**Product**
A battery-powered standing and stepping trainer with a lift seat. It raises a person from sitting to standing, holds them upright and walks their legs on the spot.

**Who needs it and why**
Rehabilitation clinics and care homes, for patients who cannot stand alone. Today two therapists lift the patient and move the legs by hand. One therapist should be able to run a session.

**Goals**
- User up to 90 kg, 1.50 to 1.85 m tall; the whole weight may rest on one foot at every step.
- Entry from a wheelchair; lowered seat no higher than 400 mm; lift to standing within 25 s.
- At least 14 steps a minute. Hip swing at least 8° back and 22° forward, knee bend at least 35°, never past straight.
- Other loads: 300 N forward at each knee, 450 N down on each forearm, 1,000 N when the user slumps into the trunk restraint.
- 24 V, 480 W at most, 3.5 hours on one charge.

**Limits**
- Passes a 900 mm clear doorway; no longer than 1,250 mm ready for entry.
- Mass 102 kg. Two people can lift it over a door sill.
- Indoors, on level floors, wiped down daily.

**Safety**
- Finger gaps between moving parts of at least 25 mm (ISO 13854), or closed off.
- An emergency stop in reach that cuts all motor power.
- A power failure must not drop the user, and the seat can still be lowered.

**Business**
- 200 a year; a middle-priced product, where cost matters after safety.
- Our trade is cut, bent and welded steel. There is no budget for large moulds or castings, and drives, battery and castors are bought complete.

**Design reasoning**

Positions: x from the middle plane, y forward from the rear face of the rear columns, z from the floor.

**1. What the loads ask**
- One foot carries 90 × 9.81 = 883 N, at every step, so the legs are sized for fatigue.
- Between 1.50 and 1.85 m, knee height (about 0.285 of stature) varies by 100 mm. The shank therefore adjusts by 105 mm, in steps of 15.
- Elbow height (about 0.63) varies by 220 mm. The soles take up 105 of that, so the forearm rests travel 120 mm.

**2. A narrow frame, open at the rear**
- Two side frames of 50 × 25 × 2 tube stand at x = ±362. Front member and cross rails join them ahead of the user, which leaves the rear free for a wheelchair.
- The hip boxes leave 436 mm between them, and about 320 between the air cushions.
- Rear legs as long as the seat would stand in the way of the wheelchair's wheels. The rear castors stand level with the cushion's middle instead.
- With the wheels swivelled forward, a user on the cushion's rear edge comes up to 205 mm behind the contact line as the seat swings: 883 × 0.205 = 181 N m. A 117 kg machine balances this if its centre of mass is 158 mm ahead of that line. The columns begin 287 mm ahead, but the centre of mass and the load on the two rear castors (80 kg each) must be worked out.

**3. A swinging seat**
- A seat lifted straight up needs 460 mm of stroke, 92 s at 5 mm/s, and stays between the stepping legs.
- An L-shaped arm on one hinge (y 10, z 483) turns 90° instead. The cushion's centre rises from 347 to 807 mm and ends upright behind the buttocks.
- The actuator's stroke is 100 mm, so a lift takes 20 s.
- With the user centred on the cushion, its worst point is the start: 883 × 0.324 / 0.062 = 4.6 kN, plus the seat's own weight, against 6 kN rated. On the cushion's rear edge the same user would ask 6.9 kN, so the therapist must seat him well forward before the lift. Safety must not hang on that: the lift needs an 8 kN actuator that still runs at 4 mm/s or more under load (100 mm in 25 s), with its current, mounts and the arm (then at 172 MPa) worked out anew.
- The 30 × 30 × 3 arm sees 286 N m / 2,482 mm³ = 115 MPa.
- The screw is self-locking, and a sleeve on the rod lowers the seat by hand.

**4. One crank for hip and knee**
- Feet on a crank of their own need about 190 mm of throw for a full step: 883 × 0.19 = 168 N m.
- A motor at each joint puts about 138 N m (estimate) at the knee, with heavy gearing on the moving leg and leads across the hip.
- I use one gearmotor per leg, fixed in the hip box. Its 24 mm crank moves the thigh through a 64.5 mm rod and the knee through a 307 mm link.
- The linkage gives about 10° back to 26° forward at the hip and 0 to 42° at the knee. The crank itself limits both joints.
- The motor's 1,800 rpm through 225:1 gives 8 rpm, or 16 steps a minute. I estimate 37 N m at the crank, against 50 rated. The worm holds the leg without power.
- Link force is about 138 / 0.058 = 2.4 kN.
- Shaft, web and pin are turned from one 62 mm C45 bar, which keeps welds out of the crank.

**5. Hip, thigh and knee**
- The hip runs on two 6006 bearings. I estimate 4.2 kN, against 8.3 static.
- The thigh is solid 50 × 25 bar. Its section modulus is 5,168 mm³ against 2,247 for the frame tube, and the rod's lug is welded to it.
- The knee plates straddle the thigh. Two 8 mm fitted bolts, 21 mm apart, pass through a solid block in the shank. If the inner plate takes all the moment, each bolt carries 6.6 kN: 131 MPa in shear.

**6. The foot stands 122 mm inboard of its leg**
- At the slider's face the tab sees 883 × 0.0995 = 88 N m. Averaged over its 85 mm width, a 12 mm tab has 43 MPa; 8 mm would have 97.
- The load enters over only 20 mm of that width, so the peak at the weld is higher. I estimate 65 to 71 MPa, against a fatigue class of 90, or 67 with the usual factor of 1.35. The tab must be thicker, then pass a cyclic test.
- The slider is solid 45 × 20 bar, with lightening holes where it stays inside the shank.

**7. Keeping fingers out**
- A steel floor closes the hip box under crank, rod and thigh. Two 2 mm acetal leaves slide with the thigh and cover its opening.
- Below the box the link runs open. The least gap to the thigh is 54 − 12.5 − 13 = 28.5 mm, and 26.5 at the thrust washer on its lower stud.

**8. Holding knees and trunk**
- The knee cuff hangs on 6 mm flats. With 300 N at its innermost setting, the clip sees 32.7 N m / 208 mm³ = 158 MPa across a notch. Reach is set by a collar in notches, so the push does not rest on friction.
- Belts loop round bars bolted to the forearm rests. At full height, 1,000 N acts 189 mm above the sleeves' welds. The rear sleeve takes 72%: 136 N m / 841 mm³ = 162 MPa. The post inside it is the weaker piece: 71 N m at the sleeve's mouth, over 393 mm³ beside an index hole, gives 181 MPa. S235 yields at only 1.3 times that, too little for catching a falling user: posts and sleeves must be S355.

**9. Power and leads**
- The main bought parts are the gearmotors, actuator, 24 V 20 Ah battery, castors, touchscreen, stops, bearings, dry bushes and buckles.
- The battery sits low in the right side frame. Its lead rises inside the frame, out of the leg's way.
- Motor, sensor and seat plugs have 2, 5 and 7 poles, so the kinds cannot be swapped. No lead crosses hip or knee.
- Two latching stop buttons each open both relays that feed the motors.
- Each air cushion has its own hose and hand bulb.

**Making 200 a year**
- Frame: sawn and bent tube, drilled, welded and powder coated. Turned sleeves keep the cross bolts from crushing the tubes.
- Plates, brackets, housings and console: laser-cut steel, folded or rolled where needed. Bush seats are reamed.
- Drive plate, gear plate, hip rod, studs, inner knee plate: S355, as rest posts and their sleeves must be (S235 in the model). Hip hub and drive plate are bored after welding, so heat does not move the axes.
- Crankshaft, axle, pins and collars: turned.
- Shutters: laser-cut acetal sheet. Seat and forearm pads: foam glued on plywood, under vinyl. Belts and cuffs: cut and sewn.

**Assembly and service**
1. Weld and coat the side frames, rails, seat bracket and console.
2. Join the side frames; add rear legs and castors; fit the battery.
3. Build each leg on the bench: plates, axle, gearmotor, crank, thigh, rod and link. Guard and shutters go up over the knee's end, then shank and cuff follow.
4. Hang the leg in the hip plate by axle and locating pin, bolt it and slide the housing on.
5. Fit seat, actuator, console, forearm rests and belts.
6. Plug in and tie the leads, close the side covers, home the cranks and test both stops with ballast.

For service, a hip housing comes off after five screws, once its forearm rest, cable bushing and plugs are free. The battery comes out with its inner cover, once the side cover is off and its plug is drawn.

**Check against the brief**

| Target | Verdict |
|---|---|
| 90 kg user | Missed by the actuator when the user sits on the rear edge, and perhaps by the foot tab in fatigue; other strength worked above, leg fatigue to be tested |
| 1.50 to 1.85 m | Missed in leg swing; the rest to be tested. The thigh is fixed at 334 mm, so the machine's knee lies about 60 mm below the user's and its hip lower still. Nothing is strapped to the thigh |
| Seat 400 mm, lift 25 s | Seat met: 347 mm. The lift takes 20 s with the user centred, but must be timed with the 8 kN actuator. Entry is to be tried by one therapist: the rear legs leave 634 mm for the wheelchair |
| 14 steps a minute | Met by gearing: 16 |
| Hip and knee angles | Met at the machine's joints: about 10° back, 26° forward, 42°. Missed for most users: at 1.85 m, a thigh of about 453 mm makes that 7° and 19° (334 × sin 26° / 453 = sin 19°), and the knee may pass straight. The crank must swing the legs further, and the machine's knee must stop far enough short of straight to keep the user's bent. That adds to the 37 N m at the crank and moves the link, so check motor and finger gaps again |
| Knee 300 N, trunk 1,000 N | Below yield on the sums above, but the rest posts by too little; the cuff clip's fatigue, the hip housings that carry the rests, webbing, stitching and buckle to be tested |
| Forearm 450 N | To be tested |
| 480 W | Met at rated currents: 2 × 6 A for the legs, 5 A for the seat and 1 A for control make 432 W. Missed if all three drives reach their 7 A limit: 22 A make 528 W, so the controller must never run seat and legs together. The 8 kN actuator may draw at most 2 A more |
| 3.5 hours | Not shown: 480 Wh allows 137 W on average, but legs and control at rated current take 312 W, which lasts 1.5 hours. Work out the mean draw, size the battery by it, then test |
| 900 mm doorway | Met: 802 mm with castors trailing, 836 with brake pedals turned out |
| 1,250 mm length | Met: 1,119 mm, seat lowered |
| 102 kg | Missed: about 117 kg estimated; the solid leg bars add to it |
| Lift over a sill | Missed: with four handles at about 290 N each, two people would bear 580 N each, too much for their backs. A sill ramp must be supplied and tried |
| 25 mm finger gaps | Met between link and thigh with the present crank, still to be checked with the longer swing. Only about 25.6 mm between link and upper shutter, to be measured. Missed where the knee's cap passes the rear column (15.5 mm) and where the cuff, set innermost, passes the seat hinge (about 10 mm). Missed too behind the bent knee: 16 mm between shank and thigh, which needs a cover. The seat's linkage is still to be checked. Nuts and screw ends on the outer knee plate must stand at most 13.5 mm proud, and the cuff's inner stop must move 15 mm outward, which uses up its width setting |
| Stop, power failure | Met by design: either stop opens both relays, worm and screw lock, and the sleeve lowers the seat. The 8 kN actuator must keep lock and sleeve. Test both, and whether a short seated user reaches a stop |
| Wiped down daily | Open for the cloth cuffs and belts: choose a wipeable cloth and try it with disinfectant |
| Cost | Not costed; parts and labour must be priced before release |

Also open: each rear leg's spigot has 1 mm of clearance in the rail for the tube's seam, so the leg gives about 3 mm at its castor under load. A shim must take up that play.

The model that follows does not yet have the changes called for above. Actuator, balance and castor load, rest posts, foot tabs, finger gaps and leg fit hold up its release. We know no cheap way to shed 15 kg: would 117 kg or slightly more do, given the ramp?

design.py (build123d, millimetres) builds the pieces and their assembly, and ends with product, the parts list, where each made piece names the folder of its shop programs. Its other words: bodies: what moves as one, the first standing still; joins: how the copies of a body hold; joints: a tree, each at 0 in the pose drawn; stops: copies that meet at the end of a range; loops: pins that close a linkage; followers: pushed along until they touch; cables: drawn only; order: each copy with the way it comes from, and how far; show: about six seconds of the product at work; slings: cloth or cord fast to two bodies; carries: the load of its use; yearly: how many are made in a year; spec: the ratings, loads, sizes and flows of such a product; drives: what moves each axis; tools: tool points with their payload. Part 1 of 4:

FILE: design.py
"""Powered standing and stepping trainer with lift seat. +y is the way the user faces, +x the user's right; y = 0 is the back of the rear columns."""
from contextlib import contextmanager
from math import atan2, cos, degrees, hypot, radians, sin, tan

from build123d import *


# ---- Clearance holes and small standard sizes
CLEAR = {3: 3.4, 4: 4.5, 5: 5.5, 6: 6.6, 8: 9, 10: 11}
PITCH = {3: 0.5, 4: 0.7, 5: 0.8, 6: 1, 8: 1.25, 10: 1.5, 12: 1.75}
TAPPING_PILOT = 3.3  # for ISO 7049 ST4.2
STANDOFF_HOLE, STANDOFF_LENGTH = 4.2, 8  # M3, self-clinching
WELD_NUT = {5: (10, 4), 8: (14, 6.5), 12: (19, 10)}  # DIN 929: across flats, height
WASHER_T = 1.6
BUSHES = {12: (14, 8, 20, 1), 15: (17, 8, 23, 1), 20: (23, 10, 30, 1.5)}  # ISO 3547 by bore: seat, length in it, flange across and thick
BUSH_BORE, STUD_D, PIN_D = BUSHES  # of the hinges, the link studs and the crank pin
BUSH_SEAT, _, _, BUSH_FLANGE = BUSHES[BUSH_BORE]
THRUST_WASHER, LARGE_WASHER, HINGE_WASHER = (16, 30, 1.5), (8.4, 24, 2), (6.4, 18, 1.6)  # ISO 6525 and ISO 7093: bore, across, thick
CIRCLIPS = {15: (14.3, 1, 2.2, 3.6), 25: (23.9, 1.2, 3, 4.4), 30: (28.6, 1.5, 3.5, 5)}  # DIN 471 by shaft: groove, thick, wide at the back and at the lugs
CIRCLIP_FLOAT, CIRCLIP_EDGE = 0.3, 2.5
RUNNING_FIT, END_PLAY = 0.04, 0.5  # the end play leaves room for the coat
LEAD_IN, PRESS = 0.5, 0.05
SLEEVE_D = {6: 9, 8: 13}  # by the bolt's thread; they keep the bolts from crushing the tubes

# ---- Base and side frames. A tube is (across, deep, wall, corner radius).
FRAME_TUBE = (50, 25, 2, 4)
TUBE_W, TUBE_D, TUBE_WALL, _ = FRAME_TUBE
FRAME_X = 362
FRAME_IN, FRAME_OUT = FRAME_X - TUBE_W / 2, FRAME_X + TUBE_W / 2
BASE_TOP = 128
BASE_Z = BASE_TOP - TUBE_D / 2
BASE_REAR, BASE_FRONT = -45, 535
COLUMN_FRONT = 250
COLUMN_Y = (TUBE_D / 2, COLUMN_FRONT - TUBE_D / 2)
HOOP_TOP, HOOP_R = 965, 55
SHELF_Z = 398
BRACE_Y, BRACE_KNEE, BRACE_ANGLE, BRACE_R = 388, 232, 62, 55
LEG_LENGTH, LEG_TOE, LEG_GAP, LEG_CASTOR = 285, 4, 1.8, 28
SPIGOT_W, SPIGOT_T, SPIGOT_IN_RAIL, SPIGOT_IN_LEG = 42, 20, 85, 60  # 1 clear for the tube's seam; the machine's weight cocks it until its tip bears
LEG_SCREWS = [(x, -24) for x in (-11, 11)]
SADDLE_T, SADDLE_PLAY, SADDLE_DROP = 3, 0.5, 24
BASE_SLEEVE, CROSS_SLEEVE = TUBE_W + 0.6, 12  # with its coat it fills the saddle
REAR_SADDLE, FRONT_SADDLE = (-51, -4), (482, 553)
FRONT_BOLTS = (490, 524)
FRONT_CASTOR_Y = sum(FRONT_BOLTS) / 2
FRONT_Y, FRONT_R = 620, 75
HANDLE_TUBE = (22, 1.5)
LOOP_Z, LOOP_OUT, LOOP_R = (790, 904), 58, 35
COVER_T, COVER_BOTTOM = 1.5, 87
COVER_ROWS = (185, 435, 715)
HOOP_BEND_Z = HOOP_TOP - TUBE_D / 2 - HOOP_R
COLUMN_SCREWS = [(y, z) for y in COLUMN_Y for z in COVER_ROWS] + [(y + way * HOOP_R * (1 - cos(radians(45))), HOOP_BEND_Z + HOOP_R * sin(radians(45))) for y, way in zip(COLUMN_Y, (1, -1))]
BASE_SCREW = (COLUMN_FRONT / 2, BASE_Z)
TIE_HOLE, TIE_HOLE_X, TIE_HOLE_Z = 7, 351, (648, 685)
WHEEL_D, WHEEL_W, CASTOR_TRAIL, CASTOR_W, CASTOR_COLLAR, CASTOR_STEM = 75, 24, 14, 46, 9, 15
BOSS_D, BOSS_PROUD, BOSS_THREAD, BOSS_DEPTH = 20, 2, 12, 21  # welded through both walls, for the castor's M12 stem
CASTOR_TOP = BASE_TOP - TUBE_D - BOSS_PROUD
CASTOR_CAP, CASTOR_CAP_D, PEDAL_PIVOT, PEDAL_W = (-5, 74), 13, (-41, 79), 34

# ---- Battery, in the right side frame
BATTERY_Y, BATTERY_Z, BATTERY_T = (32, 218), (132, 355), 43
BATTERY_SCREWS = [(y, z) for y in (50, 200) for z in (150, 320)]
BATTERY_COVER_Z = (108, 408)
BATTERY_COVER_SCREWS = [(y, z) for y in COLUMN_Y for z in (150, 370)]
BATTERY_LEAD, BATTERY_PLUG = (FRAME_X, 200), (8, 16, 16)  # the lead rises through the shelf, inside the frame and out of the leg's way

# ---- Cross rails
RAIL_TUBE = (30, 30, 3, 4)
RAIL_SIZE = RAIL_TUBE[0]
RAIL_X, RAIL_Y, RAIL_Z, RAIL_R = 352, 380, (472, 575), 50
END_PLATE_W, END_PLATE_T, END_BOLTS = 36, 6, (441, 606)
BRACKET_BOLT_X, BRACKET_BOLT_Z = 28, 7.5
RAIL_BOLTS = [(x, z) for x in (-BRACKET_BOLT_X, BRACKET_BOLT_X) for z in (-BRACKET_BOLT_Z, BRACKET_BOLT_Z)]

# ---- Seat
HINGE_Y, HINGE_Z = 10, 483
MOUNT_T, MOUNT_SIZE = 6, (40, 78)
MOUNT_Y = RAIL_Y - RAIL_SIZE / 2 - MOUNT_T
UPPER_STRUT, LOWER_STRUT, UPRIGHT = (35, 35, 2, 3), (25, 25, 2, 3), (35, 35, 3, 4)
UPRIGHT_Y, UPRIGHT_REAR, UPRIGHT_BOTTOM = MOUNT_Y - UPRIGHT[1] / 2, MOUNT_Y - UPRIGHT[1], 427
CAP_W, CAP_T = 41, 6
UPPER_ROOT_Z, LOWER_ROOT_Z, LOWER_RISE, STRUT_SETBACK = 572, 465, 16, 30
UPPER_FALL = degrees(atan2(UPPER_ROOT_Z - HINGE_Z, MOUNT_Y - HINGE_Y))
UPPER_LENGTH = hypot(UPPER_ROOT_Z - HINGE_Z, MOUNT_Y - HINGE_Y)
UPRIGHT_TOP = UPPER_ROOT_Z - UPRIGHT[1] / 2 * tan(radians(UPPER_FALL)) - UPPER_STRUT[1] / 2 / cos(radians(UPPER_FALL))
LOWER_LENGTH = ((UPPER_ROOT_Z - UPRIGHT[1] * tan(radians(UPPER_FALL)) - LOWER_ROOT_Z) * cos(radians(UPPER_FALL)) - UPPER_STRUT[1] / 2) / sin(radians(UPPER_FALL + LOWER_RISE))
LOWER_MITRE = 90 - UPPER_FALL - LOWER_RISE
PLATE_T = 8
CHEEK_R, CHEEK_LENGTH = 19, 85
BARREL_D = 28
SEAT_BARREL = UPPER_STRUT[0] - 2 * BUSH_FLANGE - 2 * END_PLAY
HINGE_PIN, HINGE_TAPPED = UPPER_STRUT[0] + 2 * PLATE_T, 15  # it ends flush with the cheeks, under domed screws that the cuffs pass
ARM_TUBE = (30, 30, 3, 4)
ARM_DROP, ARM_R, ARM_REACH, ARM_START = 193, 130, 420, 7
LUG_T, LUG_TONGUE, ACTUATOR_PIN = 10, 60, 10
SEAT_LUG, SEAT_LUG_WRAP = (33, -64), 14  # from the hinge; the degrees of the arm's bend that it is welded to. 90 kg ask 4750 N
ACTUATOR_Y, ACTUATOR_Z = 337, 400
ACTUATOR_CLOSED = hypot(ACTUATOR_Y - HINGE_Y - SEAT_LUG[0], HINGE_Z + SEAT_LUG[1] - ACTUATOR_Z)
ACTUATOR_TILT = degrees(atan2(HINGE_Z + SEAT_LUG[1] - ACTUATOR_Z, ACTUATOR_Y - HINGE_Y - SEAT_LUG[0]))
SEAT_SWING = 90
ACTUATOR_STROKE = round(hypot(ACTUATOR_Y - HINGE_Y - SEAT_LUG[1], HINGE_Z - SEAT_LUG[0] - ACTUATOR_Z) - ACTUATOR_CLOSED)
CLEVIS_W, RELEASE_SLEEVE = 25, (34, 42, 64)  # the sleeve: across, and its ends from the eye
SHEET_T = 3
SEAT_Y = -314
SEAT_PLATE = (150, 240)

# ---- Upholstered pads: (across, long, high, corner radius)
SEAT_PAD, ARM_PAD = (200, 320, 39, 30), (120, 300, 41, 24)
BOARD_T, VINYL_T, PAD_EDGE = 9, 1, 11
SEAT_SCREWS = [(x, y) for x in (-55, 55) for y in (-95, 95)]
ARM_PAD_SCREWS = [(x, y) for x in (-30, 30) for y in (-68, 68)]
TEE_NUT_HOLE = 8

# ---- Hip box and crank drive
BOX_IN, BOX_Y, BOX_Z, BOX_R, BOX_RETURN, BOX_WALL_T = 218, (-60, 248), (781, 945), 8, (18, 30), 2
HIP_PLATE_T, BOX_PLAY, BOX_LEAD_IN = 10, 1.5, 1  # the housing seats on the plate's rear and top edges and has its play at the other two
HIP_PLATE_Y, HIP_PLATE_Z = (BOX_Y[0] + SHEET_T, BOX_Y[1] - SHEET_T - BOX_PLAY), (BOX_Z[0] + SHEET_T + BOX_PLAY, BOX_Z[1] - SHEET_T)
HIP_PLATE_R = BOX_R + 1
HIP_PLATE_X = FRAME_IN - HIP_PLATE_T
BOX_SCREW_X = FRAME_IN - HIP_PLATE_T / 2
BOX_SCREW_Z, BOX_SCREW_Y = (810, 897), (-30, 45, 226)  # the front wall has no screw: its edge bears on the column
BOX_CABLE, BOX_CABLE_D = (313, 850), 25  # a plug passes beside the other lead
GEAR_WINDOW = (47, 217, 932, 12)  # rear, front, top, corner radius
DRIVE_X = 291  # the drive plate, outboard, and the gear plate, inboard, meet here
GEAR_PLATE_X = DRIVE_X - PLATE_T
DRIVE_Y, DRIVE_TOP, DRIVE_STEP, DRIVE_TOE = (-51, 241), 935, (46, 806), 138  # the drive plate steps back round the worm box
HUB_NOTCH, THIGH_NOTCH, GEAR_HEEL_Z = 70, 18, 837  # the gear plate's room round the hub and ahead of the thigh's middle line
SPACER_D, SPACER_LENGTH = 16, HIP_PLATE_X - DRIVE_X - PLATE_T
REAR_DRIVE_BOLTS, FRONT_DRIVE_BOLTS = [(-38, 850), (30, 922)], [(231, 922), (231, 805)]
DRIVE_BOLTS = REAR_DRIVE_BOLTS + FRONT_DRIVE_BOLTS
DOWEL, DOWEL_AT = (8, 50), (231, 880)
LEG_X, LEG_Y, HIP_Z, KNEE_Z = 264, 15, 880, 546
THIGH, HIP_RANGE = HIP_Z - KNEE_Z, (-10.5, 26)
THIGH_BAR = (TUBE_W, TUBE_D, 2)  # solid, against fatigue at the lug's weld
CRANK_Y, CRANK_Z, THROW, CRANK_REST = 110, 870, 24, 174
HIP_LUG = (44, -66)  # from the hip: the thigh swings -10 to 26, the knee bends 0 to 42
KNEE_EAR = (54, 20)  # from the knee: all through the stride the link leaves a finger's gap of over 25 (ISO 13854) to thigh and barrel
EAR_ROOT, EAR_RIM = -10, 17  # where the ear's lower edge starts, from the knee; from the stud's middle to the ear's top and tip
PIN_Y, PIN_Z = CRANK_Y + THROW * cos(radians(CRANK_REST)), CRANK_Z + THROW * sin(radians(CRANK_REST))
LUG_Y, LUG_Z = LEG_Y + HIP_LUG[0], HIP_Z + HIP_LUG[1]
EAR_Y, EAR_Z = LEG_Y + KNEE_EAR[0], KNEE_Z + KNEE_EAR[1]
ROD_LENGTH, LINK_LENGTH, LINK_W = hypot(PIN_Y - LUG_Y, PIN_Z - LUG_Z), hypot(PIN_Y - EAR_Y, PIN_Z - EAR_Z), 26
ROD_T, ROD_HEAD = 10, 36
CRANK_T, CRANK_D, CRANK_OFFSET = 16, 62, 10  # the web is the bar from which shaft and pin are turned; its middle lies toward the pin
SHAFT_D, SHAFT_COLLAR, SHAFT_FILLET = 25, 36, 1
KEY, KEYSEAT, KEYWAY = (8, 7, 63), 4, 3.3  # DIN 6885
GEAR_W, GEAR_HALF, GEAR_PILOT, GEAR_PCD, WORM_OFFSET, GEAR_TAPPED = 87, 60, 70, 85, 50, 14  # worm box NMRV 050
HOLLOW_SHAFT, HOLLOW_LENGTH = 40, 92  # NMRV 050
GEAR_BOLTS = [(GEAR_PCD / 2 * cos(radians(a)), GEAR_PCD / 2 * sin(radians(a))) for a in (45, 135, 225, 315)]
MOTOR_D, MOTOR_BOTTOM = 76, 705
SENSOR_Y, SENSOR_SIZE, SENSOR_SCREWS = (100, 140), 18, (125, 135)
SENSOR_Z = CRANK_Z + CRANK_OFFSET + (CRANK_D + SENSOR_SIZE) / 2 + 2  # the high side of the crank's web passes 2 under it
SENSOR_WAY = (210, 856)  # for the home switch's lead
BEARING, BEARING_PRESS = (30, 55, 13), 0.02  # 6006, rated 8.3 kN at rest
HUB_D, HUB_BORE, HUB_LENGTH = 64, 48, 61
HUB_OUT = LEG_X + TUBE_W / 2
AXLE_SEAT, AXLE_COLLAR, AXLE_TAIL = 36, 44, (25, 9.5)  # in the drive plate, between the plates, in the hip plate
GUARD_T, GUARD_X, GUARD_Y, GUARD_BAY, GUARD_SLOT_END, GUARD_HEM = 2, 221, (-41, 216), (-22, 100), 202, 11  # the slot's end is 30 clear of the link
GUARD_TOP, THIGH_GAP, LINK_GAP = BOX_Z[0] + SHEET_T + END_PLAY, 1.5, 1  # the shutters' tails pass over the housing's lip
GUARD_FLANGE_Y, GUARD_FLANGE_TOP, GUARD_SCREWS = (-16, 135), 805, [(y, 798) for y in (-4, 105)]
GUARD_FOOT, GUARD_FOOT_SCREW = (178, 209), (DRIVE_X - PLATE_T / 2, 195)  # under the gear plate
SHUTTER_T, SHUTTER_X, SHUTTER_FRONT, SHUTTER_BRIDGE = 2, (225.5, 295.5), 130, 10
SHUTTER_WAY = 2 * SHUTTER_T + 0.8  # their track in the guard's hem and under both plates
SHUTTERS = {"lower": (-35.5, (0, 65), (-16, 11)), "upper": (-39, (0, 30), (-15.5, 45.5))}  # tail, the window for the thigh, travel
LUG_TOP, LUG_EYE = -39, 30
THIGH_ENDS = (30, 9)  # how far the bar's ends lie from the hip and from the knee
STUD_THREAD, STUD_PILOT, STUD_RELIEF, WELD_CHAMFER = 13, 1.5, (6, 2), 2  # the pilot centres the washer

# ---- Knee, shank and foot
SHIM_T, KNEE_SHOULDER = 1.5, 70  # of the knee's screws: the pivot's nut seats on its shoulder, the bolts' nuts on their washers
KNEE_IN = LEG_X - TUBE_W / 2 - SHIM_T  # outer face of the inner knee plate
KNEE_BARREL = TUBE_W + 2 * SHIM_T - 2 * BUSH_FLANGE - END_PLAY
LINK_X = KNEE_IN + BUSH_FLANGE
ROD_X = LINK_X + PLATE_T + THRUST_WASHER[2] + END_PLAY
CRANK_X = ROD_X + ROD_T + BUSHES[PIN_D][3]
STUD_JOURNAL = BUSH_FLANGE + PLATE_T + THRUST_WASHER[2] + END_PLAY
BAY_IN, BAY_OUT, SLOT_OUT = LINK_X - THIGH_GAP, HUB_OUT + THIGH_GAP, LINK_X + PLATE_T + LINK_GAP  # of guard and shutters
KNEE_BOLTS, KNEE_PLATE_W, KNEE_PLATE_DROP = (-27, -48), 28, 60
KNEE_BOLT_D, KNEE_BLOCK = 8, (45, 20, 40, 2)  # fitted bolts in a solid block carry the knee's moment; across, deep, long, corner radius
KNEE_BLOCK_Y = (KNEE_BLOCK[1] - TUBE_D) / 2 + TUBE_WALL
SHANK_Z = (195, 529)
SHANK_LEVER_Z, SHANK_TRAVEL, SHANK_STEP, SHANK_HOLE, SPARE_HOLE_Z = 215, (-45, 60), 15, 8.5, 483
SLIDER_BAR = (45, 20, 3)  # bright bar; solid, against fatigue at the tab's weld
LIGHTENING_D, LIGHTENING_Z = 25, range(284, 372, 29)  # holes in the part of the slider that never leaves the shank
TAB_TOP, TAB_T, TAB_X, TAB_Y = 121, 12, (92, 294), (-3, 82)  # a plain tab, thick enough for the whole user at every step
TAB_WINDOW = (110, 174, 10, 70, 10)  # lightens the tab under the footplate
FOOT_X, FOOT_W, FOOT_Y = 142, 120, (-58, 222)
FOOT_WALL, FOOT_WALL_H = (2, 172), 24
HEEL_LUG, TOE_LUG = (36, 72), (72, 56)  # long, high
FOOT_SCREWS = [(x, y) for x in (-40, 40) for y in (15, 68)]
STRAP_W, WEBBING_T, STRAP_SLOT = 50, 1.5, 5
HEEL_STRAP_Z, TOE_STRAP_Y = 40, FOOT_WALL[1] - TOE_LUG[0] / 2
RING_WIRE, RING_BARS, RING_CLIP, RING_RIVET = 3, (10, 21), 22, 10  # its bars from its rivet, and that from the lug's edge
FOOT_STRAP_LAPS = (60, 100)  # of the fixed end and of the tail

# ---- Knee cuff
CUFF_X, CUFF_Y, CUFF_Z, CUFF_R, CUFF_T, CUFF_H, CUFF_ARC = 137, 50, 457, 85, 2, 128, (-89, 269)
SLIDER_TOP = CUFF_Z - SLEEVE_D[6] / 2 - SHANK_TRAVEL[1]  # at its last hole it meets the sleeve of the cuff's bolt
LINING_T = 6
LINING_R = CUFF_R - CUFF_T - LINING_T
CUFF_BAND = 45
CLIP_REACH, CLIP_LAP, CLIP_PLAY, CLIP_KNOB_Y, GUIDE_Y, GUIDE_D = 125, 18, 0.4, 88, 54, 6
CUFF_REACH, CUFF_SHIFT = (-15, 15), (-10, 5)  # how far the cuff is set forward and outward
REACH_STEP, REACH_NOTCH, COLLAR, COLLAR_FLANGE = 7.5, 10.4, (10, 3), (16, 2)  # the knob's collar drops into a notch of the slot
SLOT_NECK = 4.5  # inboard of the stop the slot is too narrow for the knob, which keeps the swinging cuff off the seat's hinge
CUFF_ARM_T, CUFF_ARM_START, CUFF_ARM_END, CUFF_ARM_SLOT = 6, 47, 54, (82, 165)  # plain flats, thick enough for 300 N on the knee
SHELL_T, SHELL_H, SHELL_ARC, INNER_SHELL_H, INNER_SHELL_ARC = 2, 84, 80, 116, 120
SHELL_RIVETS, RIVET_HOLE, RIVET_GRIP = [(angle, z) for angle in (62, 118) for z in (-30, 30)], 4.2, CUFF_T + 2 * SHELL_T
LINING_ARC = (CUFF_ARC[1] - CUFF_ARC[0] - INNER_SHELL_ARC) / 2
HOOK_W, HOOK_T, HOOK_LIP, HOOK_DROP = 20, 8, 4, 12
CUFF_ARM_Y = CUFF_Y + CUFF_R + SHELL_T + HOOK_T
FLAP_T, FLAP_ARC, FLAP_R, KNEE_PAD_T, KNEE_PAD_H, KNEE_PAD_ARC = 3, (232, 290), 18, 16, 100, 106
CUFF_STRAP_W, CUFF_STRAP_ARC, CUFF_STRAP_TAIL, BUCKLE_AT = 30, (75, 60), 52, 240  # the arcs count from the buckle
CUFF_BUCKLE_R, CUFF_BUCKLE_SLOT = CUFF_R + FLAP_T + WEBBING_T, 20
BINDING_W, BINDING_T, CUFF_BINDING_ARC = 6, 1, (FLAP_ARC[1] - 359, FLAP_ARC[0] - 1)

# ---- Forearm rests, belts and air cushions
POST_Y = (-30, 180)
FLANGE_W, FLANGE_Y, FLANGE_T = 88, (-49, 212), 5
FLANGE_SCREWS = [(x, y) for x in (-30, 30) for y in (-36, 20, 60, 195)]
SLEEVE_TUBE, SLEEVE_TOP, POST_TUBE, POST_BOTTOM = (26, 2), 1040, (21.3, 2), 860
POST_HOLE = 23
REST_TOP, REST_T, REST_X, REST_Y, SKIRT_Y, SKIRT_DROP, SKIRT_R = 1077, 8, (-54, 58), (-72, 258), (-45, 200), 24, 10
REST_WINDOW = (-16, 40, 18, 122)  # lightens the plate under the pad
KNOB_Z, REST_TRAVEL, REST_STEP = 1022, (0, 120), 15
PLUNGER_PIN, PLUNGER_THREAD, PLUNGER_HEX, REST_HOLE = 6, 12, 4, 6.2  # the pin draws back by its own diameter
STOP_PIN = (5, 26)  # it meets the sleeve while the plate is 31 above the knobs
REST_HOLES = [KNOB_Z - rise for rise in range(REST_TRAVEL[0], REST_TRAVEL[1] + 1, REST_STEP)]
ARM_PAD_AT = (6, 70)
HANGER_Y, HANGER_DROP, HANGER_STEM, HANGER_R, HANGER_CHAMFER = (-4, 130), 98, 20, 4, 1.5
HANGER_WINDOW = ((HANGER_Y[0] + HANGER_STEM, HANGER_Y[1] - HANGER_STEM), (-84.5, -31.5))
ANCHOR_Y, ANCHOR_BAR, ANCHOR_R, ANCHOR_LENGTH, ANCHOR_SCREWS = (29, 97), 10, 2, 78, (-33, 33)  # the belt draws the bar against the hanger
ANCHOR_X = LEG_X + REST_X[0] + REST_T + ANCHOR_BAR / 2
BELT_Z = 1019
GRIP_Y, GRIP_D, GRIP_H, GRIP_END, GRIP_BORE = 238, 32, 120, 4, 21.3
TRUNK_PAD, TRUNK_Z, TRUNK_EDGE, CLOTH_T = (260, 208, 14), 1004, 4, 1
SEAM_INSET, SEAM_R, SEAM_DEPTH = 8, 2, 0.8  # where the binding's stitches draw the cover in
TRUNK_BACK, TRUNK_FRONT = -15, 141  # the faces on which the belts lie
KEEPER_X, KEEPER_W = 72, 38
BUCKLE_X, BUCKLE_HALF, BUCKLE_BAR = -12, 33, 4
BELT_BEND, BELT_R = TRUNK_PAD[0] / 2 + 3, 12
BELT_SLANT = degrees(atan2(TRUNK_FRONT + WEBBING_T / 2 - ANCHOR_Y[1], ANCHOR_X - BELT_BEND))
BELT_END, BELT_TAIL = 50, 72  # from the bend; the rear belt's tails lap 330 in all: 90 each are left round a trunk 230 deep, 50 round 280
LOOP_START, LOOP_END = 98, 5  # the loop's outer end from the middle, and its inner end from the bend
BOX_STITCH, STITCH_W, STITCH_DEPTH = 40, 1, 0.2
PANEL_Y, PANEL_Z, PANEL_T = (-42, 238), (812, 935), 2
CUSHION, CUSHION_AT, FILM_T = (56, 236, 156), (68, 866), 1
CUSHION_BULGE, CUSHION_SEAM, CUSHION_WAIST, PORT_AT, PORT_SINK = 30, 4, 0.1, (0.3, -0.8), 0.2
HOSE_D, HOSE_BORE, HOSE_R, BULB_X, BULB_TOP = 8, 4, 90, 96, 640
SPIGOT_FLANGE, SPIGOT_STEM, SPIGOT_BARB, HOSE_CLIP = (11, 1.5), 12, (4.6, 5.4), 5

# ---- Console
CONSOLE_Y, CONSOLE_Z, CONSOLE_SLOPE = 300, 852, 30
CONSOLE_HALF, CONSOLE_DEPTH, CONSOLE_H, CONSOLE_R, CONSOLE_T = 385, 175, 48, 90, 2
LEDGE_W, LEDGE_T = 15, 4
BOTTOM_SCREWS = [(x, 10) for x in (-360, -220, -75, 75, 220, 360)] + [(x, CONSOLE_DEPTH - 10) for x in (-290, -100, 100, 290)]
SCREEN_Y, SCREEN_WINDOW = 90, (155, 87)
SCREEN_SCREWS = [(x, SCREEN_Y + y) for x in (-89, 89) for y in (-45, 45)]
SCREEN_FRAME, GASKET_T, GASKET_GAP = (165, 100), 2, 1.4  # the foam is squeezed by 30%
OVERLAY, OVERLAY_T = (200, 112, 6), 0.25  # it covers the window and the four standoffs
STOPS, STOP_HOLE = [(x, 55) for x in (-305, 305)], 16  # a palm passes behind the handles
MAIN_SWITCH, SWITCH_HOLE = (-200, 60), 20
CHARGE_AT, CHARGE_HOLE, CHARGE_FLANGE, CHARGE_MOUTH, CHARGE_DEPTH = (-145, 75), 24, (26, 31, 2), 19, 22  # XLR, D size; its plug stands clear of the push handle
CHARGE_SCREWS = [(-9.5, 12), (9.5, -12)]
CHARGE_SCREWS_AT = [(CHARGE_AT[0] + x, CHARGE_AT[1] + y) for x, y in CHARGE_SCREWS]
# By kind: thread, places, make. No two kinds mate
SOCKETS = {"16": (16, [(304, 82), (-284, 78)], "GX16 aviation {}, 2 poles, 7 A"),
           "16 sensor": (16, [(279, 57), (-284, 112)], "GX16 aviation {}, 5 poles, 5 A"),
           "16 seat": (16, [(-284, 44)], "GX16 aviation {}, 7 poles, 4 A"),
           "21": (21, [(158, 75)], "SP21 power {}, 2 poles, 30 A"),
           "8": (8, [(-158, 75)], "M8 {}, 4 poles, 3 A")}
PLUG_LENGTH, ELBOW_D, ELBOW_REACH = {8: 32, 16: 38, 21: 70}, 14, 32
BOARD_SIZE, BOARD_Y, PCB_T = (250, 130, 4), 88, 1.6
BOARD_TERMINALS = {"left motor": -94, "seat motor": -50, "right motor": 2, "charger": 64, "battery": 96}  # along its front edge
BOARD_PLUGS = {"left sensors": -98, "handset": -74, "screen": -46, "seat sensor": -4, "right sensors": 24, "main switch": 70, "stops": 98}  # along its back edge
TERMINAL_Y, PLUG_Y = 56, -57
BOARD_HOLES = [(x, y) for x in (-120, -24, 48, 120) for y in (-60, 60)]
CONSOLE_ARM_T, CONSOLE_ARM_BOTTOM, CONSOLE_BOLTS = 25, 735, (765, 815)
CONSOLE_ARM_X = CONSOLE_HALF - CONSOLE_ARM_T / 2
CONSOLE_HEEL = (CONSOLE_Y - CONSOLE_H * sin(radians(CONSOLE_SLOPE)), CONSOLE_Z + CONSOLE_H * cos(radians(CONSOLE_SLOPE)))
PUSH_RISE, PUSH_FOOT, PUSH_REACH, PUSH_IN, PUSH_R, PUSH_FOAM = 42, 20, 150, 185, 45, 32
HANDSET_AT = (200, 70)
COIL_AT, COIL_Z, COIL_D, COIL_PITCH, CORD_D = (399, 236), (275, 611), 19, 8, 5
LEAD_D, BATTERY_LEAD_D, TIE_W, TIE_T, RAIL_TIES, SIDE_TIE_Y = 6, 9, 3.6, 1, (-110, -298), 285

# ---- Drawing aids
PLAN, SIDE, FRONT = Plane.XY, Plane.YZ, Plane(origin=(0, 0, 0), x_dir=(0, 0, 1), z_dir=(0, 1, 0))  # sketches in (x, y), (y, z) and (z, x)
CUT, KEEP = Mode.SUBTRACT, Mode.INTERSECT
FOOTED = (Align.CENTER, Align.CENTER, Align.MIN)
FAR = 1000


def rounded_line(points, radii, closed=False):
    """A line through the points, each corner rounded by its radius."""
    points, runs, edges = [Vector(p) for p in points], [], []
    for i, (p, r) in enumerate(zip(points, radii)):
        if not r:
            runs.append((p, None, p))
            continue
        back, on = (points[i - 1] - p).normalized(), (points[(i + 1) % len(points)] - p).normalized()
        half = radians(back.get_angle(on)) / 2
        runs.append((p + back * (r / tan(half)), p + (back + on).normalized() * (r / sin(half) - r), p + on * (r / tan(half))))
    for i, (start, middle, end) in enumerate(runs):
        if middle is not None:
            edges.append(Edge.make_three_point_arc(start, middle, end))
        onward = runs[(i + 1) % len(runs)][0]
        if (closed or i < len(runs) - 1) and (onward - end).length > 1e-6:
            edges.append(Edge.make_line(end, onward))
    return Wire(edges)


def outline(*corners):
    """A face inside corners (u, v) or (u, v, radius)."""
    return Face(rounded_line([c[:2] for c in corners], [c[2] if len(c) > 2 else 0 for c in corners], closed=True))


def oblong(u0, u1, v0, v1, r=0):
    return outline((u0, v0, r), (u1, v0, r), (u1, v1, r), (u0, v1, r))


def centred(width, height, r=0):
    return oblong(-width / 2, width / 2, -height / 2, height / 2, r)


def disc(d, at=(0, 0)):
    return Pos(*at) * Face(Wire.make_circle(d / 2))


def band(t, *corners):
    """The section of a strip of thickness t, bent along a middle line of corners."""
    points, sides = [Vector(c[:2]) for c in corners], {1: [], -1: []}
    ways = [(b - a).normalized() for a, b in zip(points, points[1:])]
    for i, p in enumerate(points):
        a, b = ways[max(i - 1, 0)], ways[min(i, len(ways) - 1)]
        across, turn = Vector(-a.Y - b.Y, a.X + b.X) / (1 + a.dot(b)), 1 if a.cross(b).Z > 0 else -1
        for side in sides:
            q = p + across * (side * t / 2)
            sides[side].append((q.X, q.Y, corners[i][2] - side * turn * t / 2 if len(corners[i]) > 2 else 0))
    return outline(*sides[-1], *sides[1][::-1])


def polar(r, angle):
    return r * cos(radians(angle)), r * sin(radians(angle))


def prism(plane, face, start, end, mode=Mode.ADD):
    extrude(plane.offset(start) * face, amount=end - start, dir=plane.z_dir, mode=mode)


def holes(plane, points, d, start=-FAR, end=FAR):
    extrude([plane.offset(start) * disc(d, p) for p in points], amount=end - start, dir=plane.z_dir, mode=CUT)


def turned(*corners, mode=Mode.ADD):
    """Revolves corners (r, z) about z."""
    revolve(Plane.XZ * outline(*corners), Axis.Z, mode=mode)


def rolled(r, t, height, start, end):
    """A strip rolled about z, from one angle to another."""
    revolve(Rot(0, 0, start) * (Plane.XZ * oblong(r, r + t, -height / 2, height / 2)), Axis.Z, end - start)


def section(tube):
    if len(tube) == 2:
        return Face(Wire.make_circle(tube[0] / 2), [Wire.make_circle(tube[0] / 2 - tube[1])])
    w, h, wall, r = tube
    return Face(centred(w, h, r).outer_wire(), [centred(w - 2 * wall, h - 2 * wall, r - wall).outer_wire()])


def straight_tube(tube, start, end, along=(0, 1, 0)):
    prism(Plane((0, 0, 0), (1, 0, 0), along), section(tube), start, end)


def bent_tube(tube, points, r):
    path = rounded_line(points, [0, *[r] * (len(points) - 2), 0])
    heading = (Vector(points[1]) - Vector(points[0])).normalized()
    sweep(Plane(points[0], (1, 0, 0) if abs(heading.X) < 1e-6 else (0, 1, 0), heading) * section(tube), path)


def ring(bore, d, length, lead_in=0.0):
    with BuildPart() as piece:
        Cylinder(d / 2, length, align=FOOTED)
        Hole(bore / 2)
        if lead_in:
            chamfer(piece.edges().filter_by(GeomType.CIRCLE), lead_in)
    return piece.part


def left_hand(part):
    with BuildPart() as piece:
        mirror(part, about=Plane.YZ)
    return piece.part


# ---- Middle lines of the bent tubes
BRACE_END = (0, COLUMN_FRONT, BRACE_KNEE + (BRACE_Y - COLUMN_FRONT) / tan(radians(BRACE_ANGLE)))
BRACE_STOCK = 7  # sawn off square, then milled to meet the column
BRACE_LINE = [(0, BRACE_Y, BASE_TOP), (0, BRACE_Y, BRACE_KNEE), (0, BRACE_END[1] - BRACE_STOCK * sin(radians(BRACE_ANGLE)), BRACE_END[2] + BRACE_STOCK * cos(radians(BRACE_ANGLE)))]
HOOP_LINE = [(0, COLUMN_Y[0], BASE_TOP), *[(0, y, HOOP_TOP - TUBE_D / 2) for y in COLUMN_Y], (0, COLUMN_Y[1], BASE_TOP)]
FRONT_LINE = [(-FRAME_X, BASE_FRONT, 0), (-FRAME_X, FRONT_Y, 0), (FRAME_X, FRONT_Y, 0), (FRAME_X, BASE_FRONT, 0)]
RAIL_LINE = [(-RAIL_X, COLUMN_FRONT + END_PLATE_T, 0), (-RAIL_X, RAIL_Y, 0), (RAIL_X, RAIL_Y, 0), (RAIL_X, COLUMN_FRONT + END_PLATE_T, 0)]
LOOP_LINE = [(0, 0, LOOP_Z[0]), *[(0, -LOOP_OUT, z) for z in LOOP_Z], (0, 0, LOOP_Z[1])]
ARM_LINE = [(0, 0, -ARM_START), (0, 0, -ARM_DROP), (0, -ARM_REACH, -ARM_DROP)]
PUSH_LINE = [(0, 0, 0), (0, 0, PUSH_REACH), (-PUSH_IN, 0, PUSH_REACH)]


# ================= Base and side frames
def make_base_rail():
    with BuildPart() as piece:
        straight_tube(FRAME_TUBE, BASE_REAR, BASE_FRONT)
        holes(PLAN, LEG_SCREWS, CLEAR[6], 0, FAR)
        holes(PLAN, [(0, FRONT_CASTOR_Y)], BOSS_D)
        holes(SIDE, [(y, 0) for y in FRONT_BOLTS], CROSS_SLEEVE)
        holes(SIDE, [(BASE_SCREW[0], 0)], TAPPING_PILOT)
    return piece.part


def hoop(battery_side):
    """Both columns of one side, bent from one tube."""
    with BuildPart() as piece:
        bent_tube(FRAME_TUBE, HOOP_LINE, HOOP_R)
        holes(SIDE, COLUMN_SCREWS, TAPPING_PILOT, 0, FAR)
        holes(FRONT, [(z, RAIL_X - FRAME_X) for z in END_BOLTS] + [(z, CONSOLE_ARM_X - FRAME_X) for z in CONSOLE_BOLTS], SLEEVE_D[8], COLUMN_FRONT / 2, FAR)
        holes(FRONT, [(z, TIE_HOLE_X - FRAME_X) for z in TIE_HOLE_Z], TIE_HOLE, COLUMN_FRONT / 2, FAR)
        if battery_side:
            holes(SIDE, BATTERY_COVER_SCREWS, TAPPING_PILOT, -FAR, 0)
    return piece.part


def make_right_hoop():
    return hoop(True)


def make_left_hoop():
    return left_hand(hoop(False))


def make_shelf_tube():
    with BuildPart() as piece:
        straight_tube(FRAME_TUBE, TUBE_D, COLUMN_FRONT - TUBE_D)
    return piece.part


def make_battery_shelf():
    with BuildPart() as piece:
        add(make_shelf_tube())
        holes(PLAN, [(0, BATTERY_LEAD[1])], BOX_CABLE_D)
    return piece.part


def make_brace():
    with BuildPart() as piece:
        bent_tube(FRAME_TUBE, BRACE_LINE, BRACE_R)
        split(bisect_by=FRONT.offset(COLUMN_FRONT))
    return piece.part


def make_loop_handle():
    with BuildPart() as piece:
        bent_tube(HANDLE_TUBE, LOOP_LINE, LOOP_R)
    return piece.part


def saddle(start, end):
    half, top = TUBE_W / 2 + SADDLE_PLAY + SADDLE_T / 2, TUBE_D / 2 + SADDLE_T / 2
    prism(FRONT, band(SADDLE_T, (top - SADDLE_DROP, -half), (top, -half, 1.5 * SADDLE_T), (top, half, 1.5 * SADDLE_T), (top - SADDLE_DROP, half)), start, end)


def make_rear_saddle():
    with BuildPart() as piece:
        saddle(*REAR_SADDLE)
        holes(PLAN, LEG_SCREWS, CLEAR[6])
    return piece.part


def make_front_saddle():
    with BuildPart() as piece:
        saddle(*FRONT_SADDLE)
        holes(SIDE, [(y, 0) for y in FRONT_BOLTS], CLEAR[6])
    return piece.part


def make_rear_leg():
    with BuildPart() as piece:
        straight_tube(FRAME_TUBE, -LEG_LENGTH, -LEG_GAP)
        holes(PLAN, [(0, LEG_CASTOR - LEG_LENGTH)], BOSS_D)
    return piece.part


def make_castor_boss():
    length = TUBE_D + BOSS_PROUD
    with BuildPart() as piece:
        turned((0, 0), (BOSS_D / 2 - LEAD_IN, 0), (BOSS_D / 2, LEAD_IN), (BOSS_D / 2, length - WELD_CHAMFER), (BOSS_D / 2 - WELD_CHAMFER, length), (0, length))
        holes(PLAN, [(0, 0)], BOSS_THREAD, 0, BOSS_DEPTH)
    return piece.part


def make_base_sleeve():
    return ring(CLEAR[6], CROSS_SLEEVE, BASE_SLEEVE, LEAD_IN)


def make_leg_spigot():
    """Welded into the rear leg, it plugs into the base rail; turned over, it serves the other side."""
    half, kink = SPIGOT_W / 2, SPIGOT_W / 2 * tan(radians(LEG_TOE / 2))
    far = [(x * cos(radians(LEG_TOE)) - SPIGOT_IN_LEG * sin(radians(LEG_TOE)), -x * sin(radians(LEG_TOE)) - SPIGOT_IN_LEG * cos(radians(LEG_TOE)), 5) for x in (-half, half)]
    with BuildPart() as piece:
        prism(PLAN, outline(*far, (half, -kink), (half, SPIGOT_IN_RAIL, 5), (-half, SPIGOT_IN_RAIL, 5), (-half, kink)), -SPIGOT_T / 2, SPIGOT_T / 2)
        holes(PLAN, [(x, y - BASE_REAR) for x, y in LEG_SCREWS], 6)
    return piece.part


def make_front_member():
    with BuildPart() as piece:
        bent_tube(FRAME_TUBE, FRONT_LINE, FRONT_R)
    return piece.part


def make_side_cover():
    top_r = HOOP_R + TUBE_D / 2
    with BuildPart() as piece:
        prism(SIDE, outline((0, COVER_BOTTOM, 10), (COLUMN_FRONT, COVER_BOTTOM, 10), (COLUMN_FRONT, HOOP_TOP, top_r), (0, HOOP_TOP, top_r)), -COVER_T / 2, COVER_T / 2)
        holes(SIDE, [*COLUMN_SCREWS, BASE_SCREW], CLEAR[4])
    return piece.part


def make_battery_cover():
    with BuildPart() as piece:
        prism(SIDE, oblong(4, COLUMN_FRONT - 4, *BATTERY_COVER_Z, 6), -COVER_T, 0)
        holes(SIDE, BATTERY_COVER_SCREWS, CLEAR[4])
        holes(SIDE, BATTERY_SCREWS, CLEAR[5])
    return piece.part


# ================= Cross rails and seat
def make_cross_rail():
    with BuildPart() as piece:
        bent_tube(RAIL_TUBE, RAIL_LINE, RAIL_R)
        holes(FRONT, [(z, x) for x, z in RAIL_BOLTS], SLEEVE_D[6])
    return piece.part


def make_rail_post():
    with BuildPart() as piece:
        straight_tube(RAIL_TUBE, 0, RAIL_Z[1] - RAIL_Z[0] - RAIL_SIZE, (0, 0, 1))
    return piece.part


def make_rail_end_plate():
    with BuildPart() as piece:
        prism(FRONT, oblong(END_BOLTS[0] - 14, END_BOLTS[1] + 14, -END_PLATE_W / 2, END_PLATE_W / 2, 5), 0, END_PLATE_T)
        holes(FRONT, [(z, 0) for z in END_BOLTS], CLEAR[8])
    return piece.part


def make_column_sleeve():
    return ring(CLEAR[8], SLEEVE_D[8], TUBE_D, LEAD_IN)


def make_rail_sleeve():
    return ring(CLEAR[6], SLEEVE_D[6], RAIL_SIZE, 0.3)


def make_seat_mount():
    with BuildPart() as piece:
        prism(FRONT, centred(*MOUNT_SIZE, 6), 0, MOUNT_T)
        holes(FRONT, [(z, x) for x, z in RAIL_BOLTS], CLEAR[6])
    return piece.part


def slanted(y, angle):
    """A saw cut across a tube that lies along y; it looks toward +y."""
    return Plane((0, y, 0), (1, 0, 0), (0, *polar(1, angle)))


def make_upper_strut():
    with BuildPart() as piece:
        straight_tube(UPPER_STRUT, STRUT_SETBACK, FAR)
        split(bisect_by=slanted(UPPER_LENGTH, -UPPER_FALL), keep=Keep.BOTTOM)
    return piece.part


def make_seat_upright():
    with BuildPart() as piece:
        straight_tube(UPRIGHT, UPRIGHT_BOTTOM, FAR, (0, 0, 1))
        split(bisect_by=Plane((0, 0, UPRIGHT_TOP), (1, 0, 0), (0, *polar(1, 90 + UPPER_FALL))), keep=Keep.BOTTOM)
    return piece.part


def make_lower_strut():
    with BuildPart() as piece:
        straight_tube(LOWER_STRUT, -FAR, FAR)
        split(bisect_by=slanted(0, LOWER_RISE), keep=Keep.BOTTOM)
        split(bisect_by=slanted(-LOWER_LENGTH, -LOWER_MITRE))
    return piece.part


def make_hinge_cheek():
    half = UPPER_STRUT[1] / 2 - 5
    with BuildPart() as piece:
        prism(SIDE, outline((-CHEEK_R, -CHEEK_R - 1, CHEEK_R - 2), (CHEEK_LENGTH, -half, 5), (CHEEK_LENGTH, half, 5), (-CHEEK_R, CHEEK_R + 1, CHEEK_R - 2)), -PLATE_T / 2, PLATE_T / 2)
        holes(SIDE, [(0, 0)], BUSH_BORE)
    return piece.part

def make_upright_cap():
    """Welded all round, it brings the actuator's thrust into all four walls of the upright."""
    with BuildPart() as piece:
        prism(PLAN, centred(CAP_W, CAP_W, 5), -CAP_T, 0)
        prism(PLAN, centred(LUG_T + 0.4, UPRIGHT[1] - 2 * UPRIGHT[2]), -FAR, FAR, CUT)
    return piece.part


def make_actuator_lug():
    """Welded under the cap along both flanks; its tongue reaches up into the upright."""
    y, z, half, wall = UPRIGHT_Y - ACTUATOR_Y, UPRIGHT_BOTTOM - CAP_T - ACTUATOR_Z, UPRIGHT[1] / 2, UPRIGHT[2] + 0.2
    tongue = [(half, z), (half - wall, z), (half - wall, z + LUG_TONGUE, 4)]
    with BuildPart() as piece:
        prism(SIDE, outline((y - half, -13, 11), (y + half, -13, 18), *[(y + u, *v) for u, *v in tongue], *[(y - u, *v) for u, *v in tongue[::-1]]), -LUG_T / 2, LUG_T / 2)
        holes(SIDE, [(0, 0)], ACTUATOR_PIN)
    return piece.part


def make_seat_arm():
    with BuildPart() as piece:
        bent_tube(ARM_TUBE, ARM_LINE, ARM_R)
        holes(SIDE, [(0, 0)], BARREL_D)
    return piece.part


def make_seat_barrel():
    return ring(BUSH_SEAT, BARREL_D, SEAT_BARREL, LEAD_IN)


def make_seat_hinge_pin():
    with BuildPart() as piece:
        Cylinder((BUSH_BORE - RUNNING_FIT) / 2, HINGE_PIN, align=FOOTED)
        chamfer(piece.edges().filter_by(GeomType.CIRCLE), LEAD_IN)
        holes(PLAN, [(0, 0)], 6, 0, HINGE_TAPPED)
        holes(PLAN, [(0, 0)], 6, HINGE_PIN - HINGE_TAPPED, HINGE_PIN)
    return piece.part


def make_seat_lug():
    face, (y, z), centre = ARM_TUBE[1] / 2, SEAT_LUG, (-ARM_R, ARM_R - ARM_DROP)
    toe = Vector(centre) + Vector(polar(ARM_R + face, -SEAT_LUG_WRAP))
    with BuildPart() as piece:
        prism(SIDE, outline((face, -24), (face, centre[1]), (0, toe.Y), (toe.X + 4, toe.Y), (y + 14, z - 12, 12), (y + 14, z + 9, 12)), -LUG_T / 2, LUG_T / 2)
        holes(SIDE, [centre], 2 * (ARM_R + face))
        holes(SIDE, [SEAT_LUG], ACTUATOR_PIN)
    return piece.part


def make_seat_plate():
    with BuildPart() as piece:
        prism(PLAN, centred(*SEAT_PLATE, 15), -SHEET_T, 0)
        holes(PLAN, SEAT_SCREWS, CLEAR[6])
    return piece.part


# A pad is board, foam and vinyl; z = 0 is the board's underside.
def pad_block(pad, inset, bottom, mode=Mode.ADD):
    w, length, h, r = pad
    block = Solid.extrude(PLAN.offset(bottom) * centred(w - 2 * inset, length - 2 * inset, r - inset), (0, 0, h - inset - bottom))
    add(block.fillet(PAD_EDGE - inset, block.edges().group_by(Axis.Z)[-1]), mode=mode)


def pad_board(pad, screws):
    w, length, _, r = pad
    with BuildPart() as piece:
        prism(PLAN, centred(w - 2 * VINYL_T, length - 2 * VINYL_T, r - VINYL_T), 0, BOARD_T)
        holes(PLAN, screws, TEE_NUT_HOLE)
    return piece.part


def pad_foam(pad):
    with BuildPart() as piece:
        pad_block(pad, VINYL_T, BOARD_T)
    return piece.part


def pad_cover(pad):
    with BuildPart() as piece:
        pad_block(pad, 0, 0)
        pad_block(pad, VINYL_T, 0, CUT)
    return piece.part


def make_seat_board():
    return pad_board(SEAT_PAD, SEAT_SCREWS)


def make_seat_foam():
    return pad_foam(SEAT_PAD)


def make_seat_cover():
    return pad_cover(SEAT_PAD)


def make_arm_pad_board():
    return pad_board(ARM_PAD, ARM_PAD_SCREWS)


def make_arm_pad_foam():
    return pad_foam(ARM_PAD)


def make_arm_pad_cover():
    return pad_cover(ARM_PAD)


# ================= Hip box
def make_hip_plate(lead_in=BOX_LEAD_IN):
    """The outer wall of the hip box, welded to both columns; the gearmotor hangs in its window. Chamfered on both faces, it serves either side."""
    (y0, y1), (z0, z1), (rear, front, top, corner) = HIP_PLATE_Y, HIP_PLATE_Z, GEAR_WINDOW
    r, depth = HIP_PLATE_R, 12
    with BuildPart() as piece:
        prism(SIDE, oblong(y0, y1, z0, z1, r), -HIP_PLATE_T / 2, HIP_PLATE_T / 2)
        if lead_in:
            chamfer(piece.faces().filter_by(Axis.X).edges(), lead_in)
        prism(SIDE, outline((rear, 0), (front, 0), (front, top, corner), (rear, top, corner)), -FAR, FAR, CUT)
        holes(SIDE, DRIVE_BOLTS, 8)
        holes(SIDE, [(LEG_Y, HIP_Z)], AXLE_TAIL[0])
        holes(SIDE, [DOWEL_AT], DOWEL[0] + 0.5)
        holes(FRONT, [(z, 0) for z in BOX_SCREW_Z], 4, y0, y0 + depth)
        holes(PLAN, [(0, y) for y in BOX_SCREW_Y], 4, z1 - depth, z1)
    return piece.part


def make_right_hip_housing():
    (y0, y1), (z0, z1), t = BOX_Y, BOX_Z, SHEET_T / 2
    r = BOX_R + t
    with BuildPart() as piece:
        prism(SIDE, band(SHEET_T, (y0 + BOX_RETURN[0], z0 + t), (y0 + t, z0 + t, r), (y0 + t, z1 - t, r), (y1 - t, z1 - t, r), (y1 - t, z0 + t, r), (y1 - BOX_RETURN[1], z0 + t)), BOX_IN + BOX_WALL_T, FRAME_IN)
        holes(FRONT, [(z, BOX_SCREW_X) for z in BOX_SCREW_Z], CLEAR[4], -FAR, 0)
        holes(FRONT, [BOX_CABLE[::-1]], BOX_CABLE_D, 0, FAR)
        holes(PLAN, [(BOX_SCREW_X, y) for y in BOX_SCREW_Y], CLEAR[4], HIP_Z, FAR)
        holes(PLAN, [(LEG_X, y) for y in POST_Y], POST_HOLE, HIP_Z, FAR)
        holes(PLAN, [(LEG_X + x, y) for x, y in FLANGE_SCREWS], CLEAR[5], HIP_Z, FAR)
    return piece.part


def make_left_hip_housing():
    return left_hand(make_right_hip_housing())


def make_hip_wall():
    with BuildPart() as piece:
        prism(SIDE, oblong(*BOX_Y, *BOX_Z, BOX_R + SHEET_T), -BOX_WALL_T / 2, BOX_WALL_T / 2)
    return piece.part


def make_drive_plate(stock=0):
    """Carries the hip axle. It is welded all round to the gear plate and then bored, which sets the axle's distance from the crank."""
    rear, (step_y, step_z), track = DRIVE_Y[0], DRIVE_STEP, GUARD_TOP + SHUTTER_WAY
    with BuildPart() as piece:
        prism(SIDE, outline((rear, track, 10), (DRIVE_TOE, track, 4), (DRIVE_TOE, step_z, 4), (step_y, step_z, 12), (step_y, DRIVE_TOP, 4), (rear, DRIVE_TOP, 10)), -PLATE_T / 2, PLATE_T / 2)
        holes(SIDE, REAR_DRIVE_BOLTS, CLEAR[8])
        holes(SIDE, [(LEG_Y, HIP_Z)], AXLE_SEAT - stock)
        holes(SIDE, GUARD_SCREWS, 4)
    return piece.part


def make_gear_plate():
    """Carries the gearmotor. It lies in the plane of the thigh, which swings in its notch."""
    (rear, front), (heel, toe), track, swing = DRIVE_Y, GUARD_FOOT, GUARD_TOP + SHUTTER_WAY, radians(HIP_RANGE[1])
    behind, ahead = LEG_Y - HUB_NOTCH / 2, LEG_Y + THIGH_NOTCH / cos(swing)
    notch = [(behind, GEAR_HEEL_Z, 5), (behind, HIP_Z), (ahead, HIP_Z), (ahead + (HIP_Z - track) * tan(swing), track, 4)]
    foot = [(heel, track), (heel, GUARD_TOP), (toe, GUARD_TOP), (GUARD_Y[1], track)]
    with BuildPart() as piece:
        prism(SIDE, outline((rear, GEAR_HEEL_Z, 10), *notch, *foot, (front, track, 10), (front, DRIVE_TOP, 10), (rear, DRIVE_TOP, 10)), -PLATE_T / 2, PLATE_T / 2)
        holes(SIDE, [(LEG_Y, HIP_Z)], HUB_NOTCH)
        holes(SIDE, DRIVE_BOLTS + [(CRANK_Y + y, CRANK_Z + z) for y, z in GEAR_BOLTS], CLEAR[8])
        holes(SIDE, [(CRANK_Y, CRANK_Z)], GEAR_PILOT + 0.3)
        holes(SIDE, [DOWEL_AT], DOWEL[0] + 0.1)
        holes(SIDE, [(y, SENSOR_Z) for y in SENSOR_SCREWS], 3)
        holes(SIDE, [SENSOR_WAY], 16)
        holes(PLAN, [(0, GUARD_FOOT_SCREW[1])], 4, GUARD_TOP, GUARD_TOP + 12)
    return piece.part


def make_right_crank_guard():
    """The floor of the hip box. The thigh swings in its bay, which the shutters keep shut, and the knee link in its slot."""
    t, r, (rear, front), (bay_rear, bay_front) = GUARD_T, (SHUTTER_WAY + GUARD_T) / 2, GUARD_FLANGE_Y, GUARD_BAY
    x, z, flange = GUARD_X + t / 2, GUARD_TOP - t / 2, DRIVE_X + PLATE_T + t / 2
    with BuildPart() as piece:
        prism(FRONT, band(t, (z + 2 * r, GUARD_X + GUARD_HEM), (z + 2 * r, x, r), (z, x, r), (z, flange, 1.5 * t), (GUARD_FLANGE_TOP, flange)), *GUARD_Y)
        for edge, ends in ((SHUTTER_X[1], (-FAR, rear)), (DRIVE_X + t, (front, FAR))):
            prism(PLAN, oblong(edge, FAR, *ends), 0, FAR, CUT)
        prism(PLAN, outline((BAY_IN, bay_rear, 2), (BAY_OUT, bay_rear, 2), (BAY_OUT, bay_front, 4), (SLOT_OUT, bay_front, 3), (SLOT_OUT, GUARD_SLOT_END, 4), (BAY_IN, GUARD_SLOT_END, 4)), 0, FAR, CUT)
        holes(SIDE, GUARD_SCREWS, CLEAR[4])
        holes(PLAN, [GUARD_FOOT_SCREW], CLEAR[4])
    return piece.part


def make_left_crank_guard():
    return left_hand(make_right_crank_guard())


def make_upper_shutter():
    """A leaf that fits round the thigh and slides with it; the link swings beside its long tongue."""
    (inner, outer), (tail, window, _) = SHUTTER_X, SHUTTERS["upper"]
    bridge = window[1] + SHUTTER_BRIDGE
    with BuildPart() as piece:
        prism(PLAN, outline((inner, tail, 3), (outer, tail, 3), (outer, SHUTTER_FRONT, 3), (SLOT_OUT, SHUTTER_FRONT, 3), (SLOT_OUT, bridge, 3), (inner, bridge, 3)), -SHUTTER_T / 2, SHUTTER_T / 2)
        prism(PLAN, oblong(BAY_IN, BAY_OUT, *window, 2), -FAR, FAR, CUT)
    return piece.part


def make_lower_shutter():
    """Its window is longer, so it lags and covers the bay behind the upper leaf's tail; its tab stops at the guard's flange."""
    (inner, outer), (tail, (rear, front), travel) = SHUTTER_X, SHUTTERS["lower"]
    tab_x, tab_y, end = DRIVE_X + PLATE_T + GUARD_T, GUARD_FLANGE_Y[0] - travel[1], SHUTTER_FRONT
    window = [(SLOT_OUT, end, 3), (SLOT_OUT, front, 3), (BAY_OUT, front, 2), (BAY_OUT, rear, 2), (BAY_IN, rear, 2), (BAY_IN, end, 3)]
    with BuildPart() as piece:
        prism(PLAN, outline((inner, tail, 3), (tab_x, tail, 2), (tab_x, tab_y), (outer, tab_y, 1), (outer, end, 3), *window, (inner, end, 3)), -SHUTTER_T / 2, SHUTTER_T / 2)
    return piece.part


def make_drive_spacer():
    return ring(8.5, SPACER_D, SPACER_LENGTH, LEAD_IN)


def make_gear_spacer():
    return ring(8.5, SPACER_D, SPACER_LENGTH + PLATE_T, LEAD_IN)


def circlip_end(d, face):
    """The (r, z) corners of a shaft's end, whose circlip retains what ends at face."""
    groove, t, _, _ = CIRCLIPS[d]
    r, start = d / 2 - 0.01, face + CIRCLIP_FLOAT
    end = start + t + 0.1 + CIRCLIP_EDGE
    return [(r, start), (groove / 2, start), (groove / 2, start + t + 0.1), (r, start + t + 0.1), (r, end - LEAD_IN), (r - LEAD_IN, end), (0, end)]


GEAR_X = DRIVE_X + GEAR_W / 2
SHAFT_SHOULDER, KEY_AT = GEAR_X - HOLLOW_LENGTH / 2 - CRANK_X, GEAR_X - CRANK_X  # from the crank's inner face


def journal(d, start, length, root=0):
    """The (r, z) corners of a running face, from a shoulder with a fillet of radius root."""
    r, end = (d - RUNNING_FIT) / 2, start + length
    return [(r, start, root) if root else (r, start), (r, end - LEAD_IN), (r - LEAD_IN, end)]


def threaded_end(shoulder):
    """The (r, z) corners of an M8 end, whose nut seats on the shoulder."""
    (neck, relief), pilot, tip = STUD_RELIEF, shoulder + STUD_PILOT, shoulder + STUD_THREAD
    return [(4, shoulder), (4, pilot), (neck / 2, pilot), (neck / 2, pilot + relief), (4, pilot + relief), (4, tip - 1), (3, tip), (0, tip)]


def stud_root(seat):
    """A stud is pressed into its plate, welded in a chamfer and dressed flush."""
    r = (STUD_D + PRESS) / 2
    return [(0, 0), (r - WELD_CHAMFER, 0), (r, WELD_CHAMFER), (r, seat - LEAD_IN)]


PIN_JOURNAL = CRANK_X - ROD_X + END_PLAY
CRANK_PIN = [*journal(PIN_D, 0, PIN_JOURNAL, SHAFT_FILLET), *journal(STUD_D, PIN_JOURNAL, STUD_JOURNAL), *threaded_end(PIN_JOURNAL + STUD_JOURNAL)]
LINK_STUD = [*stud_root(PLATE_T), *journal(STUD_D, PLATE_T, STUD_JOURNAL), *threaded_end(PLATE_T + STUD_JOURNAL)]
ROD_STUD_FACE = ROD_T + STUD_JOURNAL + THRUST_WASHER[2]


def make_crankshaft():
    """Shaft, web and pin are turned from one bar; the shaft is keyed into the gearmotor's hollow shaft."""
    collar, r = SHAFT_COLLAR / 2, SHAFT_FILLET
    with BuildPart() as pin:
        turned((0, r), (PIN_D / 2 + 2 * r, r), (PIN_D / 2 + 2 * r, 0), *[(x, -z, *root) for x, z, *root in CRANK_PIN])
    with BuildPart() as piece:
        prism(PLAN, disc(CRANK_D, (-CRANK_OFFSET, 0)), 0, CRANK_T)
        turned((0, CRANK_T), (collar, CRANK_T), (collar, SHAFT_SHOULDER), (SHAFT_D / 2 - 0.01, SHAFT_SHOULDER, r), *circlip_end(SHAFT_D, SHAFT_SHOULDER + HOLLOW_LENGTH))
        with Locations((-THROW, 0)):
            add(pin.part)
        prism(SIDE, Pos(0, KEY_AT) * centred(KEY[0], KEY[2], KEY[0] / 2), SHAFT_D / 2 - KEYSEAT, FAR, CUT)
    return piece.part


def make_link_stud():
    with BuildPart() as piece:
        turned(*LINK_STUD)
    return piece.part


def make_rod_stud():
    """A circlip keeps it short enough to pass the gearmotor's screws."""
    with BuildPart() as piece:
        turned(*stud_root(ROD_T), (STUD_D / 2 - 0.01, ROD_T), *circlip_end(STUD_D, ROD_STUD_FACE))
    return piece.part
